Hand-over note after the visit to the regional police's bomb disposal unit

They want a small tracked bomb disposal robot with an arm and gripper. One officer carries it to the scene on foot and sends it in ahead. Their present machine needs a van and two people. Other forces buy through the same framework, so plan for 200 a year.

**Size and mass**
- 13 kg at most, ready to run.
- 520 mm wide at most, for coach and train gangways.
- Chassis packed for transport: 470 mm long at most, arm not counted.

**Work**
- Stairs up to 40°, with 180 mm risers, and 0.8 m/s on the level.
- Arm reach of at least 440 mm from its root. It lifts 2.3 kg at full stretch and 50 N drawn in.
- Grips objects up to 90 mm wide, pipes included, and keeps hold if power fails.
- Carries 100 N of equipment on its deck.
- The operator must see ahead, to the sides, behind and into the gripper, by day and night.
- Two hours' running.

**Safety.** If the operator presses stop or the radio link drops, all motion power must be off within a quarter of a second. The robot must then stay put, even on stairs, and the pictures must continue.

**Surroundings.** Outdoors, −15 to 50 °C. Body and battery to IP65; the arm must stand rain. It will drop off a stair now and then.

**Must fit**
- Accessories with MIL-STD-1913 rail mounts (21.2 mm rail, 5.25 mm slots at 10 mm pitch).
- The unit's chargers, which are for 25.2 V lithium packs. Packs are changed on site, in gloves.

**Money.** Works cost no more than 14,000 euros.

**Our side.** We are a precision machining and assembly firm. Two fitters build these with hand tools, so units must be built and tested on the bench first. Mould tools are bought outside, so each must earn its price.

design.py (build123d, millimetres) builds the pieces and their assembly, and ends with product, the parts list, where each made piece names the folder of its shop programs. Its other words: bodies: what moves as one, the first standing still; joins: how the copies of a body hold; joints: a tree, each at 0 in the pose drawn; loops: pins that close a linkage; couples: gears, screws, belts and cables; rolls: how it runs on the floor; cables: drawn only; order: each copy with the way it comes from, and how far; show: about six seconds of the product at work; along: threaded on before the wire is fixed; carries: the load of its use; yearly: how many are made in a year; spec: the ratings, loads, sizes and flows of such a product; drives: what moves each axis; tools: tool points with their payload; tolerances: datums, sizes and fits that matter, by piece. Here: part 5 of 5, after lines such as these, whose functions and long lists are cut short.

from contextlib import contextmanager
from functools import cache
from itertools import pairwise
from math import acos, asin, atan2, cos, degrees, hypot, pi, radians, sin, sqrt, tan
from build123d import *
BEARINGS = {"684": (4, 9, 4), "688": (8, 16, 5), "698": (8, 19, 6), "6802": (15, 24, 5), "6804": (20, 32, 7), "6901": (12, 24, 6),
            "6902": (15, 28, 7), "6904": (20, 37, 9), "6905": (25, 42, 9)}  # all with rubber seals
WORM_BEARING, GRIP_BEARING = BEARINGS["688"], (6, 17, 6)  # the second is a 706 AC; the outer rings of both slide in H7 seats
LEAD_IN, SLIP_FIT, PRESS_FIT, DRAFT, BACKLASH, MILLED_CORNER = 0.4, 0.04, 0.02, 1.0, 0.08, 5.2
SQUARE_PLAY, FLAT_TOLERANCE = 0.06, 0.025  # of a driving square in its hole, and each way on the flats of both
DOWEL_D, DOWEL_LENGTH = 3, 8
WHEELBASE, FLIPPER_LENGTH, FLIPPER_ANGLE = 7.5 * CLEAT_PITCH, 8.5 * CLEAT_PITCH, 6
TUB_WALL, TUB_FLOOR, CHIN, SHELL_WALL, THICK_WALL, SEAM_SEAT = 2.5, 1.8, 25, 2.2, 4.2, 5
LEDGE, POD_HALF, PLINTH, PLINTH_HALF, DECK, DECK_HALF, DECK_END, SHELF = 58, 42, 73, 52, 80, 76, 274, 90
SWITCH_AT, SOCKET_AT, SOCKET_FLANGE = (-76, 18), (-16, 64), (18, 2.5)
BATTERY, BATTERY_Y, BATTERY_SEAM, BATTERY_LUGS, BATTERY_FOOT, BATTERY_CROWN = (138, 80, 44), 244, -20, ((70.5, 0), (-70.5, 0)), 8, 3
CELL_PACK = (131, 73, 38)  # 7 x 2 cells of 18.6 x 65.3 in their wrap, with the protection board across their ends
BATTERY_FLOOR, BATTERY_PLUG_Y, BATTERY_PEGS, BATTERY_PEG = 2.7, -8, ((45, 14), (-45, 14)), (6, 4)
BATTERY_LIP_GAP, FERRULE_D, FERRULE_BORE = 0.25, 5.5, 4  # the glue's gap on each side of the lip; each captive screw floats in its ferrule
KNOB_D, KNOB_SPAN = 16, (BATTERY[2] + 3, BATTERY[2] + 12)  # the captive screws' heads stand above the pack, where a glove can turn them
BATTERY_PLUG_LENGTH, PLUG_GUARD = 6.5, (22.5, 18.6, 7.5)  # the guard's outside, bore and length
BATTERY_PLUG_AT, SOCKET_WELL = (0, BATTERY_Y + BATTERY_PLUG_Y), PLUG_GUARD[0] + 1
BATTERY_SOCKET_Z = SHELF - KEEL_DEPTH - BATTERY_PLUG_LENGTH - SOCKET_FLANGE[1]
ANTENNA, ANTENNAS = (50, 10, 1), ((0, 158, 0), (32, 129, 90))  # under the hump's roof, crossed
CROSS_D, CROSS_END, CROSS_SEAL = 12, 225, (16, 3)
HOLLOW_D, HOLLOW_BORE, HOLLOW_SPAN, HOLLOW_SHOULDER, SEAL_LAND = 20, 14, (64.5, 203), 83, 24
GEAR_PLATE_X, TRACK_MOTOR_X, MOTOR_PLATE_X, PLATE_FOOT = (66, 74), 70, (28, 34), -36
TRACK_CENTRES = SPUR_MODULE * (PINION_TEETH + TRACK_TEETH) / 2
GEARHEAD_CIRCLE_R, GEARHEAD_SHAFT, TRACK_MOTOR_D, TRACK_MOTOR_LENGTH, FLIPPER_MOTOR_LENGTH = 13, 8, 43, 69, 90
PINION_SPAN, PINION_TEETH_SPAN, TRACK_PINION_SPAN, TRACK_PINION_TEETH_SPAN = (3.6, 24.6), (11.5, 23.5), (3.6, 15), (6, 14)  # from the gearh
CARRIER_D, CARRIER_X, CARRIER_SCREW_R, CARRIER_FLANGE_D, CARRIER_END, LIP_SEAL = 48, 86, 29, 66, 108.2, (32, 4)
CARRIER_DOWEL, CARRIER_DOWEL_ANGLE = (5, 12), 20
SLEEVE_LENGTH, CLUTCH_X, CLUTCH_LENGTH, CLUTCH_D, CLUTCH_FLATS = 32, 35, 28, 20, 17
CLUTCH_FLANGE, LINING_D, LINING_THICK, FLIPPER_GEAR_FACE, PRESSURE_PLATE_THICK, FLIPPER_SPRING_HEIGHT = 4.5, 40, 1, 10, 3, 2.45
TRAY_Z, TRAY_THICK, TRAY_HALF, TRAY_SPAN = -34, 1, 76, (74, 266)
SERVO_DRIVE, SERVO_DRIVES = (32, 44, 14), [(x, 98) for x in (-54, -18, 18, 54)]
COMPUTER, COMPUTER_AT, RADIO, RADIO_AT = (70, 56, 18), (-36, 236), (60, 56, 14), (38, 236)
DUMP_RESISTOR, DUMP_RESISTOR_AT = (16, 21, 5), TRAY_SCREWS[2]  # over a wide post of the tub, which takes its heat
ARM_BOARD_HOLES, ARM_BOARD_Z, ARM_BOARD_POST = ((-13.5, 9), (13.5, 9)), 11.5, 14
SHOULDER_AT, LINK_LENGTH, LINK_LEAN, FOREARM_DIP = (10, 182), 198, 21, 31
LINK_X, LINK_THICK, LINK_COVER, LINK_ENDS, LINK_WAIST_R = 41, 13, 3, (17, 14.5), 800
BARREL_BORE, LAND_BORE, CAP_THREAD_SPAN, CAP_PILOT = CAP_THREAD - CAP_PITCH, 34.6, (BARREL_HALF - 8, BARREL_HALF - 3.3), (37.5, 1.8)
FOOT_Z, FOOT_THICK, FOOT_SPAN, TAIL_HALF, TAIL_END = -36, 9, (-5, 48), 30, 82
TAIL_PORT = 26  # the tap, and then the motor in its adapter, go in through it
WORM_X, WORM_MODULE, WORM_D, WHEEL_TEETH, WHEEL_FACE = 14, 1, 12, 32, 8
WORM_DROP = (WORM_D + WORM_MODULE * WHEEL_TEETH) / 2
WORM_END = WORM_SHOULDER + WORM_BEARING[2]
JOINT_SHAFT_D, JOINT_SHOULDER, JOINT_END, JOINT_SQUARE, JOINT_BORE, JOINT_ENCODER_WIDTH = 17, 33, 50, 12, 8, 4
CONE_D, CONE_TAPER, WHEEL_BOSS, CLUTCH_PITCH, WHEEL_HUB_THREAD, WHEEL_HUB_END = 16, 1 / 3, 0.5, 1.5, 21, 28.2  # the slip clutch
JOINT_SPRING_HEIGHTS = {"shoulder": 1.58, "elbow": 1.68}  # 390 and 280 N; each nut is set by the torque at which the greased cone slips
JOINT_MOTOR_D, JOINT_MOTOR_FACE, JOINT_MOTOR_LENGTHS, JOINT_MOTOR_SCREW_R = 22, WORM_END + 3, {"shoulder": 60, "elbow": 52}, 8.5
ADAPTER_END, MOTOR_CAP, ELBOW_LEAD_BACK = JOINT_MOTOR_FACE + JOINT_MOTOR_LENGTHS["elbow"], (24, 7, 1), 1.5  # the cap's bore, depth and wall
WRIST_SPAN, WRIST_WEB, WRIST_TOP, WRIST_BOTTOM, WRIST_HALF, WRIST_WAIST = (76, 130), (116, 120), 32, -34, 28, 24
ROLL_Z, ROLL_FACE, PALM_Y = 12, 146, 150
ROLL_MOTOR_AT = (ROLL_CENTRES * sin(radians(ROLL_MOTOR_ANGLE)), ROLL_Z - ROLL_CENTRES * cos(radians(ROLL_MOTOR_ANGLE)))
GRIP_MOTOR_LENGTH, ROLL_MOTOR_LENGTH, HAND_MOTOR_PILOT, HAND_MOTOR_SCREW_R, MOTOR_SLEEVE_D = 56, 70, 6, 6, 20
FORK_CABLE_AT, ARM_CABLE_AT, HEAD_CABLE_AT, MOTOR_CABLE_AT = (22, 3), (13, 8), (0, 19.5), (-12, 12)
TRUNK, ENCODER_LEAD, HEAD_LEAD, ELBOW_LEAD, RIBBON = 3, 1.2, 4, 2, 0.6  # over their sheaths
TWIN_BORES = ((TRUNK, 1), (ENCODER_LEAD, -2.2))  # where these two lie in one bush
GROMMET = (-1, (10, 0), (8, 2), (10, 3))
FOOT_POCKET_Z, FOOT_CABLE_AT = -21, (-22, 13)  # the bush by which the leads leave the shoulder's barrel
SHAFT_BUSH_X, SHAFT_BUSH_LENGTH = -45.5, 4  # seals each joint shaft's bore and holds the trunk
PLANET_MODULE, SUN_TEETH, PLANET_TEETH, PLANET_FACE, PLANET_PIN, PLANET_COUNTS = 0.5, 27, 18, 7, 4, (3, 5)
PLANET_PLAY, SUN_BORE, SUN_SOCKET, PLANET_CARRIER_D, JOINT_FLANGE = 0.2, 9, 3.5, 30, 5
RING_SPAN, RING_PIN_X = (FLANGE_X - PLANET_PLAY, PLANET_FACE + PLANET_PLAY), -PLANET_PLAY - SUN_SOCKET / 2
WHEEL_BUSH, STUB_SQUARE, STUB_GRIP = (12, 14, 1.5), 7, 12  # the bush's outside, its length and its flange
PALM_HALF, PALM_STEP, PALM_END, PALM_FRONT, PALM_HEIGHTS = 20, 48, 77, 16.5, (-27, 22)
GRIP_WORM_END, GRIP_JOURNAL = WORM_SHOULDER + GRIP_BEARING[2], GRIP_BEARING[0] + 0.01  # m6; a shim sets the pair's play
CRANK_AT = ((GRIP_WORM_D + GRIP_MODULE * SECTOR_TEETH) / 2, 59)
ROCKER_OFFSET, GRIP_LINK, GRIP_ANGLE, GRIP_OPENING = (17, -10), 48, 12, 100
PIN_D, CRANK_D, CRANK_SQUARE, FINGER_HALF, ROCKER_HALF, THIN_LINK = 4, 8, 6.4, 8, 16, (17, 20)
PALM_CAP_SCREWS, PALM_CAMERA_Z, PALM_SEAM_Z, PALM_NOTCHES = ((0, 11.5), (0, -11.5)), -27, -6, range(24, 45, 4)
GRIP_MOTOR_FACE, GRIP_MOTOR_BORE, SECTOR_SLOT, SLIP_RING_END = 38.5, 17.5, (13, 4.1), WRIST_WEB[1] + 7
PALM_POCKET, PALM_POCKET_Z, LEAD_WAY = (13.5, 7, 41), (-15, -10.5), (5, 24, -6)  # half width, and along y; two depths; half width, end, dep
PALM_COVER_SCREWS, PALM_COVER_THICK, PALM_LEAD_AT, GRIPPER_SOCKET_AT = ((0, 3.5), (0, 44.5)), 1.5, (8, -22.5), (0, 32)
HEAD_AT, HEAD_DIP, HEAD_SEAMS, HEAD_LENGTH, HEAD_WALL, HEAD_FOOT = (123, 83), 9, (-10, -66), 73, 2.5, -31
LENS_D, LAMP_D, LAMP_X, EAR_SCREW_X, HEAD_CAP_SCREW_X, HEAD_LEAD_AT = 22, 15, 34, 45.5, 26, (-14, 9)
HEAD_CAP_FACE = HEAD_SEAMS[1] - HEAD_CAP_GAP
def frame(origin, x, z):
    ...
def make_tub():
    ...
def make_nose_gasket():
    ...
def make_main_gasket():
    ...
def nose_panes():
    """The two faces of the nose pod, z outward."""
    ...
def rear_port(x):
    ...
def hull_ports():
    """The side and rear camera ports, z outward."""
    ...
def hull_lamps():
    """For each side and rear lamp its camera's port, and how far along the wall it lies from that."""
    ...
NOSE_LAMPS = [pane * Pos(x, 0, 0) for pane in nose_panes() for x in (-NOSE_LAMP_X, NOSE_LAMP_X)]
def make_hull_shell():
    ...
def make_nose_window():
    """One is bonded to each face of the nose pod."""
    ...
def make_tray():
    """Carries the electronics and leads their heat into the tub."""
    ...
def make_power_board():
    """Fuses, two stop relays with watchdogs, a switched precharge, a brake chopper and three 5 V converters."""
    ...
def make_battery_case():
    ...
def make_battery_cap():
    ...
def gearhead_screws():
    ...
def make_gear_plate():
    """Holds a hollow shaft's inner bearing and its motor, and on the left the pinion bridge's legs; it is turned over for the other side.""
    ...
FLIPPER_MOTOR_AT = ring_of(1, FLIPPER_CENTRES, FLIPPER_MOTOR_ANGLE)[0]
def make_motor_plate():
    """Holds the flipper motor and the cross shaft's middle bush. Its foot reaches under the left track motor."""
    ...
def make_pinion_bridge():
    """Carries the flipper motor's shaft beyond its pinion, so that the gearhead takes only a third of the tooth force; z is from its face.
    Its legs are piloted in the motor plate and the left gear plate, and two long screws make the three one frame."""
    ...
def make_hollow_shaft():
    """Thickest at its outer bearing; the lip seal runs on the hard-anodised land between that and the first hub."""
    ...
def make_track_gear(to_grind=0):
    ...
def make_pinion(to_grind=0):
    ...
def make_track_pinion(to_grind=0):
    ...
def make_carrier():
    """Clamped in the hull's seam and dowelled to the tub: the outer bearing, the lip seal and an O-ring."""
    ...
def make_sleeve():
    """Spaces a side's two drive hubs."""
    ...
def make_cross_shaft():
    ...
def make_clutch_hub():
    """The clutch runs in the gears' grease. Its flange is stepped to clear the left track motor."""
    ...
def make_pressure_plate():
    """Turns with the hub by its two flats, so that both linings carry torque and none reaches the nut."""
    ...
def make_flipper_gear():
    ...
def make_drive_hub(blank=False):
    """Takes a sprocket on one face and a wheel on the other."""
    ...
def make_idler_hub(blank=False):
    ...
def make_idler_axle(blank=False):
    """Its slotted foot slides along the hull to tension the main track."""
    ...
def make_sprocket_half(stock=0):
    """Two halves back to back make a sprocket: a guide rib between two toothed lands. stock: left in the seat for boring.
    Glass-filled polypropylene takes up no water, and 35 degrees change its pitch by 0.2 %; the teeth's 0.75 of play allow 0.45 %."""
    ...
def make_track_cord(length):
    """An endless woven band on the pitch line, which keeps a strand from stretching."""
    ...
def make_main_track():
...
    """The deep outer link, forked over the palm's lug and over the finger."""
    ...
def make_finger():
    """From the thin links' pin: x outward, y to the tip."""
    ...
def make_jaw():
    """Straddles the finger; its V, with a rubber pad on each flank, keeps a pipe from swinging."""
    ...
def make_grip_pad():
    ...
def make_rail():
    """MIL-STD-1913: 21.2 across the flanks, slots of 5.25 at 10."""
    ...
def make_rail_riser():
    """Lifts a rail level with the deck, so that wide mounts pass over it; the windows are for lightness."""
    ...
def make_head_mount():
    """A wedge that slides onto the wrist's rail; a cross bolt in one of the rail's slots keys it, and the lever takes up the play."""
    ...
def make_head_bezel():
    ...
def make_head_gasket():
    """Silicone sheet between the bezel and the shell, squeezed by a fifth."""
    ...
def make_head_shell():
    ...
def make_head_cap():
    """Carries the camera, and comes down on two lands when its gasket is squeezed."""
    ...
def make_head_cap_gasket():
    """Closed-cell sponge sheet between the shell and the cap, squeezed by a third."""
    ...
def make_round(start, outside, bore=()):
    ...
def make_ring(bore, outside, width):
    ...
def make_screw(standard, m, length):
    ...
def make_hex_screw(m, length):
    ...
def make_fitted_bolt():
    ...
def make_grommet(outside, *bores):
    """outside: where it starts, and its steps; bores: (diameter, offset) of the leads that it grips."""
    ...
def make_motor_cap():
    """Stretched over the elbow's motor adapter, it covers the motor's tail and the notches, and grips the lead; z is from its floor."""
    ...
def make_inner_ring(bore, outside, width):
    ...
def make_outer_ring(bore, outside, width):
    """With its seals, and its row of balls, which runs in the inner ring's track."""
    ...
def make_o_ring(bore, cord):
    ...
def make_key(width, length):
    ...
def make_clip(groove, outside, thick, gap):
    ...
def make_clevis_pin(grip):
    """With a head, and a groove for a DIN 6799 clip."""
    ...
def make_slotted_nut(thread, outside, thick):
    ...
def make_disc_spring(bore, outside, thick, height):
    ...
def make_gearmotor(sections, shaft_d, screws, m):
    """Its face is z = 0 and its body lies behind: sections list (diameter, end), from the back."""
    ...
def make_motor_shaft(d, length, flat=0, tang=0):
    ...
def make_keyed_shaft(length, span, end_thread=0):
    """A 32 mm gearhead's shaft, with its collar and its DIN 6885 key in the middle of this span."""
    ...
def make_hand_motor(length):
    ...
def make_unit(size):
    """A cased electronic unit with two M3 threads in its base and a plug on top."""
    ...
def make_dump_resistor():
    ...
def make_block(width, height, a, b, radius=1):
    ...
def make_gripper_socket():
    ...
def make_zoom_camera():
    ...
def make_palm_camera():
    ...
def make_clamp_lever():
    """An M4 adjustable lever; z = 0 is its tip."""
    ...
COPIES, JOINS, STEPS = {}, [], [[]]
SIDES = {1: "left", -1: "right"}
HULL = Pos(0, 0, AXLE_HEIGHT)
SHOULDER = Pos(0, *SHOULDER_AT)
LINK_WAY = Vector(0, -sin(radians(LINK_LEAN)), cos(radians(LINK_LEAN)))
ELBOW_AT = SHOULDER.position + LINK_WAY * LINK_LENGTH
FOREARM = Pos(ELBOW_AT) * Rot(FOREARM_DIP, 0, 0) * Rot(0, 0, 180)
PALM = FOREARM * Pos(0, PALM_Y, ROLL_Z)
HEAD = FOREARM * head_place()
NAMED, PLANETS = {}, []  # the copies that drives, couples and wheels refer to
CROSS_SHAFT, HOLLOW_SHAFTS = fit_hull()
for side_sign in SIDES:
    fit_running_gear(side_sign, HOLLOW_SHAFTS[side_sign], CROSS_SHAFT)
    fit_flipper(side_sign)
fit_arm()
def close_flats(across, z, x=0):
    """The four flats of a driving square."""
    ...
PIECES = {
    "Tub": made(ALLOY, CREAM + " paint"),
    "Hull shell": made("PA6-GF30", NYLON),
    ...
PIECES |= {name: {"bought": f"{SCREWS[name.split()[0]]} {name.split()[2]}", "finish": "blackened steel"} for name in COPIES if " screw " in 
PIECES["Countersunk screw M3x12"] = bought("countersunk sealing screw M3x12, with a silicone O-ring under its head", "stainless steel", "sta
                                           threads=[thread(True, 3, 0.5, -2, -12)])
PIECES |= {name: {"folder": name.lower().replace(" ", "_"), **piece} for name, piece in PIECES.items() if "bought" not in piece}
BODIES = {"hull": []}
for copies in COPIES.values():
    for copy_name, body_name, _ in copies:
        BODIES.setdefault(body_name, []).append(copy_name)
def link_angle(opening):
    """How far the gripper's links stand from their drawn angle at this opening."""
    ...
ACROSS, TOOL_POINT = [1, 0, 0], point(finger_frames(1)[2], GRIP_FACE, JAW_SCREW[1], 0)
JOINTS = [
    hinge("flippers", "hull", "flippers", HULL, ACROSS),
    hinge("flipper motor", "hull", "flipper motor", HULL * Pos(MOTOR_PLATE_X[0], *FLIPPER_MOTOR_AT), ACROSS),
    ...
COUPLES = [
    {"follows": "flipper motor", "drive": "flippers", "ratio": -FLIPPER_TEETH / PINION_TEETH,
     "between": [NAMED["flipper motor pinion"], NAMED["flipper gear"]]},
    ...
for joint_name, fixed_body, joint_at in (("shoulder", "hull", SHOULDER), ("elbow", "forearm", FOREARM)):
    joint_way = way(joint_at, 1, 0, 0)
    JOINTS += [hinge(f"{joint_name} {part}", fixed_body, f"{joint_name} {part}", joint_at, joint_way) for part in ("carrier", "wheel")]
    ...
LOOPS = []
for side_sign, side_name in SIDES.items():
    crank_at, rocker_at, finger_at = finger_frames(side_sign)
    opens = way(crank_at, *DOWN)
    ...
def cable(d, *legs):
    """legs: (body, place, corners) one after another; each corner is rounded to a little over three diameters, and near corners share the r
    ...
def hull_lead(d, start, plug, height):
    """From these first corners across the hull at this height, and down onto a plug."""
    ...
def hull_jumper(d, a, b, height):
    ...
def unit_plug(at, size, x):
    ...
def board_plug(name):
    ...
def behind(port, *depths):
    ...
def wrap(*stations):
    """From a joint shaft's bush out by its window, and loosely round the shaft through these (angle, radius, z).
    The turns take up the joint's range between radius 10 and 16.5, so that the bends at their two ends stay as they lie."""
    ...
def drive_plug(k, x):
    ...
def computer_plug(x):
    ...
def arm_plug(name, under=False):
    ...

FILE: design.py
def socket_pin(x, y):
    """The first two corners of a lead under the arm's socket."""
    return [(SOCKET_AT[0] + x, SOCKET_AT[1] + y, z) for z in (PLINTH - 12, 38)]


def under_axle(x):
    return [(x, -22, -24), (x, 66, -32), (x, 68, 18 + x)]


SHOULDER_SHAFT, ELBOW_SHAFT = (frame(at, LINK_WAY, (1, 0, 0)) for at in (SHOULDER.position, ELBOW_AT))
LINK_CHANNEL, SOCKET_Y, PLUG_TOP = -LINK_X - LINK_THICK + 0.7, SOCKET_AT[1] - SHOULDER_AT[0], FOOT_Z + 10.5
SHOULDER_MOTOR_END, ELBOW_MOTOR_END = (JOINT_MOTOR_FACE + length for length in JOINT_MOTOR_LENGTHS.values())
ARM_BOARD_Y, ROLL_MOTOR_END = WRIST_SPAN[0] - 2 + ARM_BOARD_POST, WRIST_WEB[0] - ROLL_MOTOR_LENGTH
GRIP_MOTOR_END, ROTOR_END = GRIP_MOTOR_FACE - GRIP_MOTOR_LENGTH, SLIP_RING_END - PALM_Y
(TRUNK_IN_BUSH, ENCODER_IN_BUSH), (TRUNK_IN_COVER, ENCODER_IN_COVER) = ([z + offset for _, offset in TWIN_BORES] for _, z in (FORK_CABLE_AT, ARM_CABLE_AT))
TRUNK_IN_FOOT, ENCODER_IN_FOOT = ((FOOT_CABLE_AT[0], FOOT_CABLE_AT[1] - offset) for _, offset in TWIN_BORES)
SHOULDER_WRAP = wrap((220, 15, -29), (400, 16, -29), (580, 11, -26.5), (760, 12.5, -28.5))
ELBOW_WRAP = wrap((265, 16.5, -25.5), (490, 17, -28.5), (760, 11, -29), (940, 11, -22))

# Supply: the pack, 25.2 V and 20 A, feeds the power board by the battery socket; fuse (15 A) and main switch lie in its plus core.
# Drive rail, 25.2 V 15 A behind two stop relays in series. Each stays on only while its own watchdog gets pulses from the computer, so that the console's
#   stop, a lost link or a hung computer drops both in 0.1 s. Beside the second lie a transistor, a fuse and a resistor, which charge the rail for 0.1 s
#   before it closes. The computer reads the rail at each step of that, and so finds a welded contact while the other still breaks it.
#   A diode returns braking current past the relays; from 31.5 V a chopper burns it in the dump resistor (4.6 A), and a suppressor cuts spikes.
#   Servo drives 1 to 4 (5 A, 15 A peak) turn the flipper, right track, left track and shoulder motors and read their Hall sensors and encoders;
#   1 to 3 lift their motors' brakes by the motor leads, so that a stop, a lost link or a flat pack sets them. The worms hold the arm and the grip.
#   The trunk (25.2 V fused at 2 A, 5 V fused at 1 A, CAN, two videos and sound) reaches the elbow drive (elbow motor and encoder) and the arm board
#   (roll and grip motors, limited to 0.49 and 0.36 A, their encoders, the roll brake, which the same rail lifts, the head's lamps and the zoom's control).
# Logic rails, 5 V 3 A each from the board's three converters, which the stop leaves on: the computer (1.6 A), the radio (1 A),
#   and the cameras, lamps and arm board (2.3 A), those in the hull by the computer's second inlet.
CABLES = [
    *(cable(3, ("hull", HULL * Pos(0, BATTERY_Y, SHELF), [(x, BATTERY_PLUG_Y - 4, -2.5), (2 * x, -18, -5.5), (2 * x, -30, -5.5), (2 * x, -34, BATTERY_FLOOR)]))
      for x in (-3, 3)),
    hull_lead(5, [(*BATTERY_PLUG_AT, BATTERY_SOCKET_Z - 12), (*BATTERY_PLUG_AT, 40)], board_plug("battery"), 40),
    hull_lead(4, [(*SWITCH_AT, LEDGE - 18), (*SWITCH_AT, 36 - 10), (-80, 66, 34)], board_plug("switch"), 44),
    *(hull_jumper(3.5, board_plug(k), drive_plug(k, 0), 8) for k in range(4)),
    hull_lead(3, socket_pin(-3, 2), board_plug("arm"), 38),
    hull_lead(2.5, [(DUMP_RESISTOR_AT[0] + 2, DUMP_RESISTOR_AT[1] + y, TRAY_Z + z) for y, z in ((15.5, 3.5), (26, 3.5), (26, 30))], board_plug("dump"), TRAY_Z + 30),
    *(hull_jumper(2.5, board_plug(name), computer_plug(x), z) for name, x, z in (("computer", -11, 6), ("cameras", -12, 10), ("stop", -9.5, 14))),
    *(hull_lead(1.5, [(x, y, SHELF - SHELL_WALL - ANTENNA[2]), (x, y, 50)], unit_plug(RADIO_AT, RADIO, port), 50) for (x, y, _), port in zip(ANTENNAS, (-3, 3))),
    hull_jumper(3, board_plug("radio"), unit_plug(RADIO_AT, RADIO, 9), 10),
    hull_jumper(3, unit_plug(RADIO_AT, RADIO, -9), computer_plug(11), 10),
    hull_jumper(2, drive_plug(0, 11), computer_plug(-8), 20),
    *(hull_jumper(2, drive_plug(k, 8), drive_plug(k + 1, 11), 14) for k in range(3)),
    hull_lead(2, socket_pin(0, 4), computer_plug(8), 32),
    hull_lead(3, [(MOTOR_PLATE_X[0] - FLIPPER_MOTOR_LENGTH + 6, FLIPPER_MOTOR_AT[0] + y, FLIPPER_MOTOR_AT[1]) for y in (16, 30)], drive_plug(0, -9), 30),
    *(hull_lead(3.5, [(x, TRACK_CENTRES, 21.5), (x, TRACK_CENTRES, 38)], drive_plug(k, -9), 24) for k, x in ((1, -20), (2, 20))),
    hull_lead(3, socket_pin(3, -1), drive_plug(3, -9), 38),
    hull_lead(1.5, [(MOTOR_PLATE_X[0] - 4, 0, -13), (16, 0, -13), (14, 12, -32), (14, 66, -32), (10, 68, 4)], drive_plug(0, -5), 4),
    hull_lead(2, [*behind(nose_panes()[0], 20.2, 33), *under_axle(0)], computer_plug(0), 18),
    *(hull_lead(1.2, [*behind(port, 12.2, 24), *under_axle(x)], computer_plug(x), 18 + x) for port, x in zip(NOSE_LAMPS, (-2.5, 2.5, -4.5, 4.5))),
    *(hull_lead(2, behind(port, 20.2, 42), computer_plug(x), 26) for port, x in zip(hull_ports(), (6, -6))),
    hull_lead(2, [*behind(rear_port(0), 20.2, 27.3), (0, DECK_END - 27, 46)], computer_plug(2), 46),
    # The leads of the side and rear lamps join those of their cameras
    *(cable(1.2, ("hull", HULL * port, [(x, 0, -12.2), (x, 0, -25), (x / 6, 0, -25), (x / 6, 0, -20.2)])) for port, x in hull_lamps()),
    # Shoulder motor and encoder to the arm's plug; these leads and the trunk each lie in a loop, so that the plug is mated before the arm is set down
    cable(2, ("hull", SHOULDER, [(WORM_X - 10, SHOULDER_MOTOR_END - 4, -WORM_DROP + 4.6), (-5, SHOULDER_MOTOR_END - 4, -12), (-5, 32, -12), (-13, 32, -24),
                                 (-13, 38, -12), (-13, SOCKET_Y + 3, -12), (-13, SOCKET_Y + 3, PLUG_TOP)])),
    cable(1.2, ("hull", SHOULDER, [(RING_SPAN[0] - JOINT_ENCODER_WIDTH, ENCODER_IN_FOOT[1], -3), *((*ENCODER_IN_FOOT, z) for z in (-7, -26)), (-20, 40, -22),
                                   (-10, 72, -20), (-10, 72, -8), (-12, SOCKET_Y - 3, -8), (-12, SOCKET_Y - 3, PLUG_TOP)])),
    # The trunk, through both shafts and the right link bar; its two six-way plugs are threaded from the shoulder, before the bars and caps go on
    cable(TRUNK, ("hull", SHOULDER, [(-18, SOCKET_Y, PLUG_TOP), (-18, SOCKET_Y, -10), (-22, 75, -10), (-25.5, 75, -31), (-25.5, 40, -31),
                                     *((*TRUNK_IN_FOOT, z) for z in (-32, 5))]),
          ("lower link", SHOULDER_SHAFT, [*reversed(SHOULDER_WRAP), (-1, 0, LINK_CHANNEL)]),
          ("lower link", ELBOW_SHAFT, [(1, 0, LINK_CHANNEL), *ELBOW_WRAP]),
          ("forearm", FOREARM, [*((FORK_CABLE_AT[0], y, TRUNK_IN_BUSH) for y in (12, 38)), (-22, 38, 4), (-22, 60, 8),
                                *((ARM_CABLE_AT[0], y, TRUNK_IN_COVER) for y in (60, WRIST_SPAN[0] + 4)), arm_plug("signals")])),
    cable(1.5, ("forearm", FOREARM, [(ARM_CABLE_AT[0], WRIST_SPAN[0] + 4, TRUNK_IN_COVER), arm_plug("supply")])),
    # Elbow motor and encoder to the elbow drive, and that to the arm board
    cable(ELBOW_LEAD, ("forearm", FOREARM, [*((-WORM_X, ELBOW_MOTOR_END - ELBOW_LEAD_BACK, z) for z in (JOINT_MOTOR_D / 2 - WORM_DROP, -3)), (-WORM_X, 46, -3),
                                            *((MOTOR_CABLE_AT[0], y, MOTOR_CABLE_AT[1]) for y in (46, 83)), (-6, 82, -25), (-6, 108, -25), (-15, 108, -18),
                                            (-15, 104, -7.5)])),
    cable(ENCODER_LEAD, ("forearm", FOREARM, [(-RING_SPAN[0] + JOINT_ENCODER_WIDTH, 14, ENCODER_IN_BUSH), *((FORK_CABLE_AT[0], y, ENCODER_IN_BUSH) for y in (17, 32)),
                                              (-18, 34, -2), (-18, 64, 5), *((ARM_CABLE_AT[0], y, ENCODER_IN_COVER) for y in (64, 81)), (2, 81, 2),
                                              (-2, 81, -22), (-2, 100, -22), (-15, 100, -14), (-15, 100, -7.5)])),
    cable(1.5, ("forearm", FOREARM, [(-12.5, 99, 2), (-7, 99, 2), (-7, 99, -16), arm_plug("elbow", True)])),
    # Head, roll motor with its brake, and slip ring to the arm board
    cable(HEAD_LEAD, ("forearm", HEAD, [(HEAD_LEAD_AT[0], y, HEAD_LEAD_AT[1]) for y in (HEAD_CAP_FACE, -HEAD_LENGTH - 19)]),
          ("forearm", FOREARM, [(-8, 18, 56), (HEAD_CABLE_AT[0], 56, HEAD_CABLE_AT[1]), arm_plug("head")])),
    *(cable(1.2, ("forearm", HEAD, [(x, -15.2, 0), (x, -19, 0), (x * 0.8, -30, 0), (x * 15 / LAMP_X, -32, 0)])) for x in (LAMP_X, -LAMP_X)),
    cable(RIBBON, ("forearm", FOREARM, [*((ROLL_MOTOR_AT[0], y, ROLL_MOTOR_AT[1] + 8.5) for y in (ROLL_MOTOR_END + 3, 80)), arm_plug("roll")])),  # flat
    cable(2, ("forearm", FOREARM, [(0, WRIST_WEB[1] - 18, ROLL_Z), arm_plug("slip ring", True)])),
    # Beyond the slip ring: its eight-way ribbon runs beside the grip motor to the gripper's plug, and 40 of it lie slack under the palm.
    # The motor's own ribbon, which is bonded along its case, and the palm camera's lead end in the socket
    cable(RIBBON, ("palm", PALM, [(0, ROTOR_END, -2), (0, GRIP_MOTOR_END - 2, -3.5), *((0, y, -8.4) for y in (GRIP_MOTOR_END - 2, 17)), (0, 17, -18), (-9, 11, -24),
                                  (-9, 36, -24), (0, GRIPPER_SOCKET_AT[1], -24), (*GRIPPER_SOCKET_AT, PALM_POCKET_Z[1] - 8.5)])),
    cable(RIBBON, ("palm", PALM, [(4.2, GRIP_MOTOR_END + 3, -7.25), (4.2, 12, -7.25), (3, 20, -9), (3, 21, -12), (3, GRIPPER_SOCKET_AT[1] - 2.6, -12)])),
    cable(1.5, ("palm", PALM, [(4.5, GRIPPER_SOCKET_AT[1], -12.5), (11, GRIPPER_SOCKET_AT[1] - 4, -14), *((PALM_LEAD_AT[0], y, PALM_LEAD_AT[1]) for y in (26, 56)),
                               (0, 68, PALM_CAMERA_Z), (0, PALM_END + 3, PALM_CAMERA_Z)])),
]


def placed(piece, shape):
    return [place * shape for _, _, place in COPIES[piece]]


if __name__ == "__main__":
    assembly = Compound(children=[
        *placed("Tub", make_tub()),  # Tub
        *placed("Hull shell", make_hull_shell()),  # Hull shell
        *placed("Nose gasket", make_nose_gasket()),  # Nose gasket
        *placed("Main gasket", make_main_gasket()),  # Main gasket
        *placed("Nose window", make_nose_window()),  # Nose window
        *placed("Tray", make_tray()),  # Tray
        *placed("Power board", make_power_board()),  # Power board
        *placed("Battery case", make_battery_case()),  # Battery case
        *placed("Battery cap", make_battery_cap()),  # Battery cap
        *placed("Gear plate", make_gear_plate()),  # Gear plate
        *placed("Motor plate", make_motor_plate()),  # Motor plate
        *placed("Hollow shaft", make_hollow_shaft()),  # Hollow shaft
        *placed("Track gear", make_track_gear()),  # Track gear
        *placed("Pinion", make_pinion()),  # Pinion
        *placed("Track pinion", make_track_pinion()),  # Track pinion
        *placed("Carrier", make_carrier()),  # Carrier
        *placed("Sleeve", make_sleeve()),  # Sleeve
        *placed("Cross shaft", make_cross_shaft()),  # Cross shaft
        *placed("Clutch hub", make_clutch_hub()),  # Clutch hub
        *placed("Pressure plate", make_pressure_plate()),  # Pressure plate
        *placed("Pinion bridge", make_pinion_bridge()),  # Pinion bridge
        *placed("Flipper gear", make_flipper_gear()),  # Flipper gear
        *placed("Drive hub", make_drive_hub()),  # Drive hub
        *placed("Idler hub", make_idler_hub()),  # Idler hub
        *placed("Idler axle", make_idler_axle()),  # Idler axle
        *placed("Sprocket half", make_sprocket_half()),  # Sprocket half
        *placed("Main track", make_main_track()),  # Main track
        *placed("Flipper track", make_flipper_track()),  # Flipper track
        *placed("Wheel", make_wheel()),  # Wheel
        *placed("Tyre", make_tyre()),  # Tyre
        *placed("Flipper plate", make_flipper_plate()),  # Flipper plate
        *placed("Flipper spine", make_flipper_spine()),  # Flipper spine
        *placed("Flipper flange", make_flipper_flange()),  # Flipper flange
        *placed("Tip axle", make_tip_axle()),  # Tip axle
        *placed("Tip cap", make_tip_cap()),  # Tip cap
        *placed("Shoulder housing", make_shoulder_housing()),  # Shoulder housing
        *placed("Joint shaft", make_joint_shaft()),  # Joint shaft
        *placed("Joint stub", make_joint_stub()),  # Joint stub
        *placed("Ring gear", make_ring_gear()),  # Ring gear
        *placed("Planet", make_planet()),  # Planet
        *placed("Sun", make_sun()),  # Sun
        *placed("Planet carrier", make_planet_carrier()),  # Planet carrier
        *placed("Wheel hub", make_wheel_hub()),  # Wheel hub
        *placed("Joint worm", make_joint_worm()),  # Joint worm
        *placed("Clutch cone", make_clutch_cone()),  # Clutch cone
        *placed("Joint cap", make_joint_cap()),  # Joint cap
        *placed("Worm cap", make_worm_cap()),  # Worm cap
        *placed("Motor adapter", make_motor_adapter()),  # Motor adapter
        *placed("Motor sleeve", make_motor_sleeve()),  # Motor sleeve
        *placed("Link bar", make_link_bar()),  # Link bar
        *placed("Link cover", make_link_cover()),  # Link cover
        *placed("Link bumper", make_link_bumper()),  # Link bumper
        *placed("Forearm", make_forearm()),  # Forearm
        *placed("Forearm cover", make_forearm_cover()),  # Forearm cover
        *placed("Wrist housing", make_wrist_housing()),  # Wrist housing
        *placed("Wrist cover", make_wrist_cover()),  # Wrist cover
        *placed("Wrist gasket", make_wrist_gasket()),  # Wrist gasket
        *placed("Arm board", make_arm_board()),  # Arm board
        *placed("Roll housing", make_roll_housing()),  # Roll housing
        *placed("Roll spindle", make_roll_spindle()),  # Roll spindle
        *placed("Roll gear", make_roll_gear()),  # Roll gear
        *placed("Roll pinion", make_roll_pinion()),  # Roll pinion
        *placed("Palm", make_palm()),  # Palm
        *placed("Palm cap", make_palm_cap()),  # Palm cap
        *placed("Palm cover", make_palm_cover()),  # Palm cover
        *placed("Palm gasket", make_palm_gasket()),  # Palm gasket
        *placed("Grip worm", make_grip_worm()),  # Grip worm
        *placed("Sector", make_sector()),  # Sector
        *placed("Sector cover", make_sector_cover()),  # Sector cover
        *placed("Crank shaft", make_crank_shaft()),  # Crank shaft
        *placed("Thin link", make_thin_link()),  # Thin link
        *placed("Rocker", make_rocker()),  # Rocker
        *placed("Finger", make_finger()),  # Finger
        *placed("Jaw", make_jaw()),  # Jaw
        *placed("Grip pad", make_grip_pad()),  # Grip pad
        *placed("Rail riser", make_rail_riser()),  # Rail riser
        *placed("Rail", make_rail()),  # Rail
        *placed("Head mount", make_head_mount()),  # Head mount
        *placed("Head bezel", make_head_bezel()),  # Head bezel
        *placed("Head gasket", make_head_gasket()),  # Head gasket
        *placed("Head shell", make_head_shell()),  # Head shell
        *placed("Head cap", make_head_cap()),  # Head cap
        *placed("Head cap gasket", make_head_cap_gasket()),  # Head cap gasket
        *placed("Track motor", make_gearmotor([-TRACK_MOTOR_LENGTH, (TRACK_MOTOR_D, -32), (32, 0), (15.9, 3)], GEARHEAD_SHAFT, gearhead_screws(), 3)),  # Track motor
        *placed("Track motor shaft", make_keyed_shaft(TRACK_PINION_SPAN[1] - 0.1, TRACK_PINION_SPAN, end_thread=3)),  # Track motor shaft
        *placed("Flipper motor", make_gearmotor([-FLIPPER_MOTOR_LENGTH, (32, 0), (15.9, 3)], GEARHEAD_SHAFT, gearhead_screws(), 3)),  # Flipper motor
        *placed("Flipper motor shaft", make_keyed_shaft(30.5, PINION_SPAN)),  # Flipper motor shaft
        *placed("Shoulder motor", make_gearmotor([-JOINT_MOTOR_LENGTHS["shoulder"], (JOINT_MOTOR_D, 0)], 5, joint_motor_screws(), 2)),  # Shoulder motor
        *placed("Shoulder motor shaft", make_motor_shaft(5, JOINT_MOTOR_FACE - WORM_END + 3.7, tang=2.95)),  # Shoulder motor shaft
        *placed("Elbow motor", make_gearmotor([-JOINT_MOTOR_LENGTHS["elbow"], (JOINT_MOTOR_D, 0)], 5, joint_motor_screws(), 2)),  # Elbow motor
        *placed("Elbow motor shaft", make_motor_shaft(5, JOINT_MOTOR_FACE - WORM_END + 3.7, tang=2.95)),  # Elbow motor shaft
        *placed("Worm wheel", make_worm_wheel()),  # Worm wheel
        *placed("Worm bearing outer", make_outer_ring(*GRIP_BEARING)),  # Worm bearing outer
        *placed("Worm bearing inner", make_inner_ring(*GRIP_BEARING)),  # Worm bearing inner
        *placed("Main track cord", make_track_cord(WHEELBASE)),  # Main track cord
        *placed("Flipper track cord", make_track_cord(FLIPPER_LENGTH)),  # Flipper track cord
        *placed("Roll motor", make_hand_motor(ROLL_MOTOR_LENGTH)),  # Roll motor
        *placed("Roll motor shaft", make_motor_shaft(4, 18.5, flat=12)),  # Roll motor shaft
        *placed("Grip motor", make_hand_motor(GRIP_MOTOR_LENGTH)),  # Grip motor
        *placed("Grip motor shaft", make_motor_shaft(4, CRANK_AT[1] - GRIP_WORM_END - GRIP_MOTOR_FACE + 3.3, tang=1.95)),  # Grip motor shaft
        *placed("Shaft encoder", make_ring(21, 30, 4)),  # Shaft encoder
        *placed("Shaft encoder ring", make_ring(CROSS_D + SLIP_FIT, 20, 3.5)),  # Shaft encoder ring
        *placed("Joint encoder", make_ring(25, LAND_BORE - 0.1, JOINT_ENCODER_WIDTH)),  # Joint encoder
        *placed("Joint encoder ring", make_ring(JOINT_SHAFT_D + SLIP_FIT, 24, JOINT_ENCODER_WIDTH)),  # Joint encoder ring
        *placed("Slip ring", make_round(-18, [(12.45, 0)], [(0, -5), (8.2, 0)])),  # Slip ring
        *placed("Slip ring rotor", make_round(-4.9, [(7.95, 7)])),  # Slip ring rotor
        *placed("Servo drive", make_unit(SERVO_DRIVE)),  # Servo drive
        *placed("Elbow drive", make_block(22, 15, 0, 6)),  # Elbow drive
        *placed("Computer", make_unit(COMPUTER)),  # Computer
        *placed("Radio", make_unit(RADIO)),  # Radio
        *placed("Antenna", make_block(ANTENNA[0], ANTENNA[1], 0, ANTENNA[2])),  # Antenna
        *placed("Dump resistor", make_dump_resistor()),  # Dump resistor
        *placed("Cell pack", make_block(CELL_PACK[0], CELL_PACK[2], -CELL_PACK[1] / 2, CELL_PACK[1] / 2, 9)),  # Cell pack
        *placed("Hull camera", make_round(-20, [(20, 0)], [(0, -1), (12, 0)])),  # Hull camera
        *placed("Zoom camera", make_zoom_camera()),  # Zoom camera
        *placed("Palm camera", make_palm_camera()),  # Palm camera
        *placed("Lamp", make_round(-12, [(14, 0)], [(0, -3), (6, -2), (11, 0)])),  # Lamp
        *placed("Lens window", make_round(0, [(LENS_D + 1, 1.5)])),  # Lens window
        *placed("Lamp window", make_round(0, [(LAMP_D + 1, 1.5)])),  # Lamp window
        *placed("Main switch", make_round(-18, [(13, -12), (16, 0), (26, 5), (20, 7)])),  # Main switch
        *placed("Switch nut", make_slotted_nut(16, 21, 2.5)),  # Switch nut
        *placed("Arm socket", make_round(-12, [(14, 0), SOCKET_FLANGE])),  # Arm socket
        *placed("Arm plug", make_round(2.5, [(16, 10.5)])),  # Arm plug
        *placed("Gripper socket", make_gripper_socket()),  # Gripper socket
        *placed("Gripper plug", make_block(6.4, 3.2, 1.5, 8.5, 0.4)),  # Gripper plug
        *placed("Battery socket", make_round(-12, [(14, 0), SOCKET_FLANGE])),  # Battery socket
        *placed("Socket nut", make_slotted_nut(14, 19, 2.5)),  # Socket nut
        *placed("Battery plug", make_round(-8.5, [(10, -5.5), (14, 0), (SOCKET_FLANGE[0], 2), (15, BATTERY_PLUG_LENGTH)])),  # Battery plug
        *placed("Grommet", make_grommet(GROMMET, (HEAD_LEAD, 0))),  # Grommet
        *placed("Motor grommet", make_grommet(GROMMET, (ELBOW_LEAD, 0))),  # Motor grommet
        *placed("Twin grommet", make_grommet(GROMMET, *TWIN_BORES)),  # Twin grommet
        *placed("Cable bush", make_grommet((-6, (7.95, 0), (9.6, 1)), *TWIN_BORES)),  # Cable bush
        *placed("Shaft bush", make_grommet((0, (JOINT_BORE - 0.05, SHAFT_BUSH_LENGTH)), (TRUNK, 0))),  # Shaft bush
        *placed("Lead bush", make_round(-5, [(4.95, 0), (8, 1)], [(1.5, 1)])),  # Lead bush
        *placed("Head bush", make_round(-5.5, [(7.95, 0), (11, 1)], [(4, 1)])),  # Head bush
        *placed("Vent", make_round(-SHELL_WALL * 2 - 1, [(8.9, -SHELL_WALL - 0.1), (8.1, 0), (12, 3)])),  # Vent
        *placed("Motor cap", make_motor_cap()),  # Motor cap
        *placed("Blanking plug", make_round(-4.5, [(TAIL_PORT + 0.6, -3.1), (TAIL_PORT - 0.1, 0), (TAIL_PORT + 1.4, 1)], [(24, -0.5), (0, 1)])),  # Blanking plug
        *placed("Clamp lever", make_clamp_lever()),  # Clamp lever
        *placed("Captive screw", make_round(-5, [(3, BATTERY_FOOT + 1), (6, KNOB_SPAN[0]), (KNOB_D, KNOB_SPAN[1])])),  # Captive screw
        *placed("Ferrule", make_round(0, [(FERRULE_D, BATTERY_FOOT), (6.4, BATTERY_FOOT + 1)], [(FERRULE_BORE, BATTERY_FOOT + 1)])),  # Ferrule
        *placed("Flanged bush", make_round(0, [(18, 1), (HOLLOW_BORE + 0.05, 10)], [(CROSS_D + 0.06, 10)])),  # Flanged bush
        *placed("Middle bush", make_round(0, [(18, 1), (14.05, 7)], [(CROSS_D + 0.06, 7)])),  # Middle bush
        *placed("Outer bush", make_ring(CROSS_D + 0.06, HOLLOW_BORE + 0.05, 10)),  # Outer bush
        *placed("Thrust washer", make_ring(CROSS_D + 0.2, HOLLOW_D, 1)),  # Thrust washer
        *placed("Wheel bush", make_round(0, [(15, WHEEL_BUSH[2]), (WHEEL_BUSH[0] + 0.04, WHEEL_BUSH[1])], [(SUN_BORE, WHEEL_BUSH[1])])),  # Wheel bush
        *placed("Shim", make_ring(11, GRIP_BEARING[1] - 0.1, 1)),  # Shim
        *placed("Planet pin 4x10", make_round(0, [(PLANET_PIN, 10)])),  # Planet pin 4x10
        *placed("Planet pin 4x12", make_round(0, [(PLANET_PIN, 12)])),  # Planet pin 4x12
        *placed("Cross shaft seal", make_ring(CROSS_D, *CROSS_SEAL)),  # Cross shaft seal
        *placed("Lip seal", make_ring(SEAL_LAND, *LIP_SEAL)),  # Lip seal
        *placed("Friction disc", make_ring(CLUTCH_D + 0.1, LINING_D, LINING_THICK)),  # Friction disc
        *placed("Flipper disc spring", make_disc_spring(20.4, 40, 2.25, FLIPPER_SPRING_HEIGHT)),  # Flipper disc spring
        *placed("Joint disc spring", make_disc_spring(16.3, 31.5, 0.8, JOINT_SPRING_HEIGHTS["shoulder"])),  # Joint disc spring
        *placed("Elbow disc spring", make_disc_spring(16.3, 31.5, 0.8, JOINT_SPRING_HEIGHTS["elbow"])),  # Elbow disc spring
        *placed("Slotted nut M20", make_slotted_nut(20, 32, 6)),  # Slotted nut M20
        *placed("Slotted nut M16", make_slotted_nut(CONE_D, 28, 6)),  # Slotted nut M16
        *placed("Circlip 20", make_ring(19, 24, 1.2)),  # Circlip 20
        *placed("Circlip 15", make_clip(14.3, 18.8, 1, 2)),  # Circlip 15
        *placed("Axle washer", make_ring(5.3, 15, 1.2)),  # Axle washer
        *placed("Wide washer M3", make_ring(3.2, 9, 0.8)),  # Wide washer M3
        *placed("Washer M5", make_ring(5.3, 10, 1)),  # Washer M5
        *placed("Short pin", make_clevis_pin(2 * ROCKER_HALF)),  # Short pin
        *placed("Fitted bolt", make_fitted_bolt()),  # Fitted bolt
        *placed("Long pin", make_clevis_pin(2 * THIN_LINK[1])),  # Long pin
        *placed("Key 3x6", make_key(3, 6)),  # Key 3x6
        *placed("Key 3x8", make_key(3, 8)),  # Key 3x8
        *placed("Key 3x14", make_key(3, 14)),  # Key 3x14
        *placed("Key 4x18", make_key(4, 18)),  # Key 4x18
        *placed("E-clip", make_clip(3.2, 7, 0.6, 2.7)),  # E-clip
        *placed("O-ring 18x2", make_o_ring(18, 2)),  # O-ring 18x2
        *placed("O-ring 45.6x1.5", make_o_ring(45.6, 1.5)),  # O-ring 45.6x1.5
        *placed("Insert M3x4", make_round(-4, [(4, 0)], [(3, 0)])),  # Insert M3x4
        *placed("Insert M3", make_round(-6, [(4, 0)], [(3, 0)])),  # Insert M3
        *placed("Insert M4", make_round(-6, [(5, 0)], [(4, 0)])),  # Insert M4
        *placed("Insert M5", make_round(-10, [(6, 0)], [(5, 0)])),  # Insert M5

        *placed("Standoff M3x8", make_ring(3, 4.2, 8)),  # Standoff M3x8
        *placed("Standoff M3x14", make_round(0, [(4.2, ARM_BOARD_POST)], [(0, ARM_BOARD_POST - 8), (3, ARM_BOARD_POST)])),  # Standoff M3x14
        *placed("Dowel 2.5x12", make_round(0, [(2.5, 12)])),  # Dowel 2.5x12
        *placed("Dowel 3x8", make_round(0, [(DOWEL_D, DOWEL_LENGTH)])),  # Dowel 3x8
        *placed("Dowel 4x14", make_round(0, [(4, 14)])),  # Dowel 4x14
        *placed("Pull dowel 5x12", make_round(-CARRIER_DOWEL[1], [(CARRIER_DOWEL[0], 0)], [(0, -6), (3, 0)])),  # Pull dowel 5x12
        *placed("Bearing 684 inner", make_inner_ring(*BEARINGS["684"])),  # Bearing 684 inner
        *placed("Bearing 684 outer", make_outer_ring(*BEARINGS["684"])),  # Bearing 684 outer
        *placed("Bearing 688 inner", make_inner_ring(*BEARINGS["688"])),  # Bearing 688 inner
        *placed("Bearing 688 outer", make_outer_ring(*BEARINGS["688"])),  # Bearing 688 outer
        *placed("Bearing 698 inner", make_inner_ring(*BEARINGS["698"])),  # Bearing 698 inner
        *placed("Bearing 698 outer", make_outer_ring(*BEARINGS["698"])),  # Bearing 698 outer
        *placed("Bearing 6802 inner", make_inner_ring(*BEARINGS["6802"])),  # Bearing 6802 inner
        *placed("Bearing 6802 outer", make_outer_ring(*BEARINGS["6802"])),  # Bearing 6802 outer
        *placed("Bearing 6804 inner", make_inner_ring(*BEARINGS["6804"])),  # Bearing 6804 inner
        *placed("Bearing 6804 outer", make_outer_ring(*BEARINGS["6804"])),  # Bearing 6804 outer
        *placed("Bearing 6901 inner", make_inner_ring(*BEARINGS["6901"])),  # Bearing 6901 inner
        *placed("Bearing 6901 outer", make_outer_ring(*BEARINGS["6901"])),  # Bearing 6901 outer
        *placed("Bearing 6902 inner", make_inner_ring(*BEARINGS["6902"])),  # Bearing 6902 inner
        *placed("Bearing 6902 outer", make_outer_ring(*BEARINGS["6902"])),  # Bearing 6902 outer
        *placed("Bearing 6904 inner", make_inner_ring(*BEARINGS["6904"])),  # Bearing 6904 inner
        *placed("Bearing 6904 outer", make_outer_ring(*BEARINGS["6904"])),  # Bearing 6904 outer
        *placed("Bearing 6905 inner", make_inner_ring(*BEARINGS["6905"])),  # Bearing 6905 inner
        *placed("Bearing 6905 outer", make_outer_ring(*BEARINGS["6905"])),  # Bearing 6905 outer
        *placed("Button screw M2.5x8", make_screw("ISO7380", 2.5, 8)),  # Button screw M2.5x8
        *placed("Button screw M3x6", make_screw("ISO7380", 3, 6)),  # Button screw M3x6
        *placed("Button screw M3x8", make_screw("ISO7380", 3, 8)),  # Button screw M3x8
        *placed("Button screw M4x10", make_screw("ISO7380", 4, 10)),  # Button screw M4x10
        *placed("Button screw M5x10", make_screw("ISO7380", 5, 10)),  # Button screw M5x10
        *placed("Button screw M6x16", make_screw("ISO7380", 6, 16)),  # Button screw M6x16
        *placed("Cap screw M2x5", make_screw("ISO4762", 2, 5)),  # Cap screw M2x5
        *placed("Cap screw M3x10", make_screw("ISO4762", 3, 10)),  # Cap screw M3x10
        *placed("Cap screw M3x12", make_screw("ISO4762", 3, 12)),  # Cap screw M3x12
        *placed("Cap screw M3x16", make_screw("ISO4762", 3, 16)),  # Cap screw M3x16
        *placed("Cap screw M3x18", make_screw("ISO4762", 3, 18)),  # Cap screw M3x18
        *placed("Cap screw M3x22", make_screw("ISO4762", 3, 22)),  # Cap screw M3x22
        *placed("Cap screw M3x30", make_screw("ISO4762", 3, 30)),  # Cap screw M3x30
        *placed("Cap screw M3x6", make_screw("ISO4762", 3, 6)),  # Cap screw M3x6
        *placed("Cap screw M3x8", make_screw("ISO4762", 3, 8)),  # Cap screw M3x8
        *placed("Cap screw M4x45", make_screw("ISO4762", 4, 45)),  # Cap screw M4x45
        *placed("Cap screw M5x20", make_screw("ISO4762", 5, 20)),  # Cap screw M5x20
        *placed("Cap screw M5x35", make_screw("ISO4762", 5, 35)),  # Cap screw M5x35
        *placed("Countersunk screw M2x6", make_screw("ISO10642", 2, 6)),  # Countersunk screw M2x6
        *placed("Countersunk screw M2x8", make_screw("ISO10642", 2, 8)),  # Countersunk screw M2x8
        *placed("Countersunk screw M3x12", make_screw("ISO10642", 3, 12)),  # Countersunk screw M3x12
        *placed("Hex screw M3x10", make_hex_screw(3, 10)),  # Hex screw M3x10
        *placed("Hex screw M3x8", make_hex_screw(3, 8)),  # Hex screw M3x8
        *placed("Hex screw M5x14", make_hex_screw(5, 14)),  # Hex screw M5x14
        *placed("Set screw M4x8", make_screw("ISO4026", 4, 8)),  # Set screw M4x8
    ])

product = {
    "name": "Tracked bomb disposal robot",
    "yearly": 200,
    "pieces": PIECES,
    "bodies": BODIES,
    "joins": JOINS,
    "joints": JOINTS,
    "loops": LOOPS,
    "couples": COUPLES,
    "drives": [
        *({"joint": side + " drive", "by": NAMED[side + " motor"], "rated": 3.6, "peak": 7, "speed": 745, "brake": True} for side in SIDES.values()),
        # 36 mN m x 275 x 0.62 x 2.2; the greased clutch slips at 6,750 N x 0.11 x 2 x 15.6 mm, which is 10.5 of the gearhead's 12 N m
        {"joint": "flippers", "by": NAMED["flipper motor"], "rated": 13, "peak": 23, "speed": 40, "brake": True},
        # 20 mN m x 9 x 0.84 and 17 mN m x 6.6 x 0.9, then x 32 x 0.45 x 11.1 x 0.92, at 10,700 and 7,800 rpm
        # The cones slip at 0.11 x 61 mm x 390 and 280 N: at most 165 N on a worm wheel's teeth (57 MPa at the root), and 250 N on a planet's (230 MPa)
        {"joint": "shoulder", "by": NAMED["shoulder motor"], "rated": 22, "peak": 28, "speed": 20},
        {"joint": "elbow", "by": NAMED["elbow motor"], "rated": 13, "peak": 20, "speed": 20},
        # 5.5 mN m x 138 x 0.72 x 3.89 x 0.97, at 5,370 rpm; the current limit, 0.49 A, gives the peak, which is 0.74 N m at the gearhead
        # Without power its brake holds 5 mN m x 537, which is 2.7 N m before the gears' friction
        {"joint": "wrist", "by": NAMED["roll motor"], "rated": 2, "peak": 2.8, "speed": 60, "brake": True},
        # 5.5 mN m x 138 x 0.72 x 25 x 0.43 on both cranks; the current limit, 0.36 A, gives 60 N a jaw, which the worm then holds; the speed is that of closing
        {"joint": "grip", "by": NAMED["grip motor"], "rated": 5.8, "peak": 6, "speed": 22},
    ],
    "tools": [{"on": NAMED["left finger"], "at": TOOL_POINT, "payload_kg": 2.3}],
    "rolls": {"along": [0, -1, 0], "wheels": [[f"{side} {joint}", NAMED[f"{side} {wheel} wheel"]] for side in SIDES.values()
            for joint, wheel in (("drive", "front"), ("idler", "rear"))]},
    "carries": [{"on": ["Hull shell-1"], "newtons": 100}],
    # The flats of each driving square, and of its hole, are finished in one set-up and gauged
    "tolerances": {
        "Link bar": {"features": [flat for x, _ in link_ends() for flat in close_flats(JOINT_SQUARE, 1.5, x)]},
        "Joint shaft": {"features": close_flats(JOINT_SQUARE - SQUARE_PLAY, -(LINK_X + JOINT_END) / 2)},
        "Joint stub": {"features": close_flats(JOINT_SQUARE - SQUARE_PLAY, (LINK_X + JOINT_END) / 2)},
        "Thin link": {"features": close_flats(CRANK_SQUARE, 1.5)},
        "Crank shaft": {"features": [flat for s in SIDES for flat in close_flats(CRANK_SQUARE - SQUARE_PLAY, s * sum(THIN_LINK) / 2)]},
    },
    "cables": CABLES,
    "order": STEPS[0],
    "show": [
        {"move": {"roll": 250, "flippers": FLIPPER_ANGLE - 180, "shoulder": -25, "elbow": 15}, "seconds": 1.6},
        {"move": {"shoulder": 35, "elbow": -16, "grip": link_angle(GRIP_OPENING)}, "seconds": 1.3},
        {"move": {"grip": link_angle(20)}, "seconds": 0.6},
        {"move": {"shoulder": -45, "elbow": -20, "wrist": 180}, "seconds": 1.4},
        {"move": {"roll": 0, "flippers": -30}, "seconds": 1.3},
    ],
    "spec": {"grams": 10000, "volts": 25.2, "ip": 65, "run_hours": 2,
             "loads": [{"on": NAMED["left finger"], "newtons": 50, "way": [0, 0, -1], "at": TOOL_POINT}]},
}
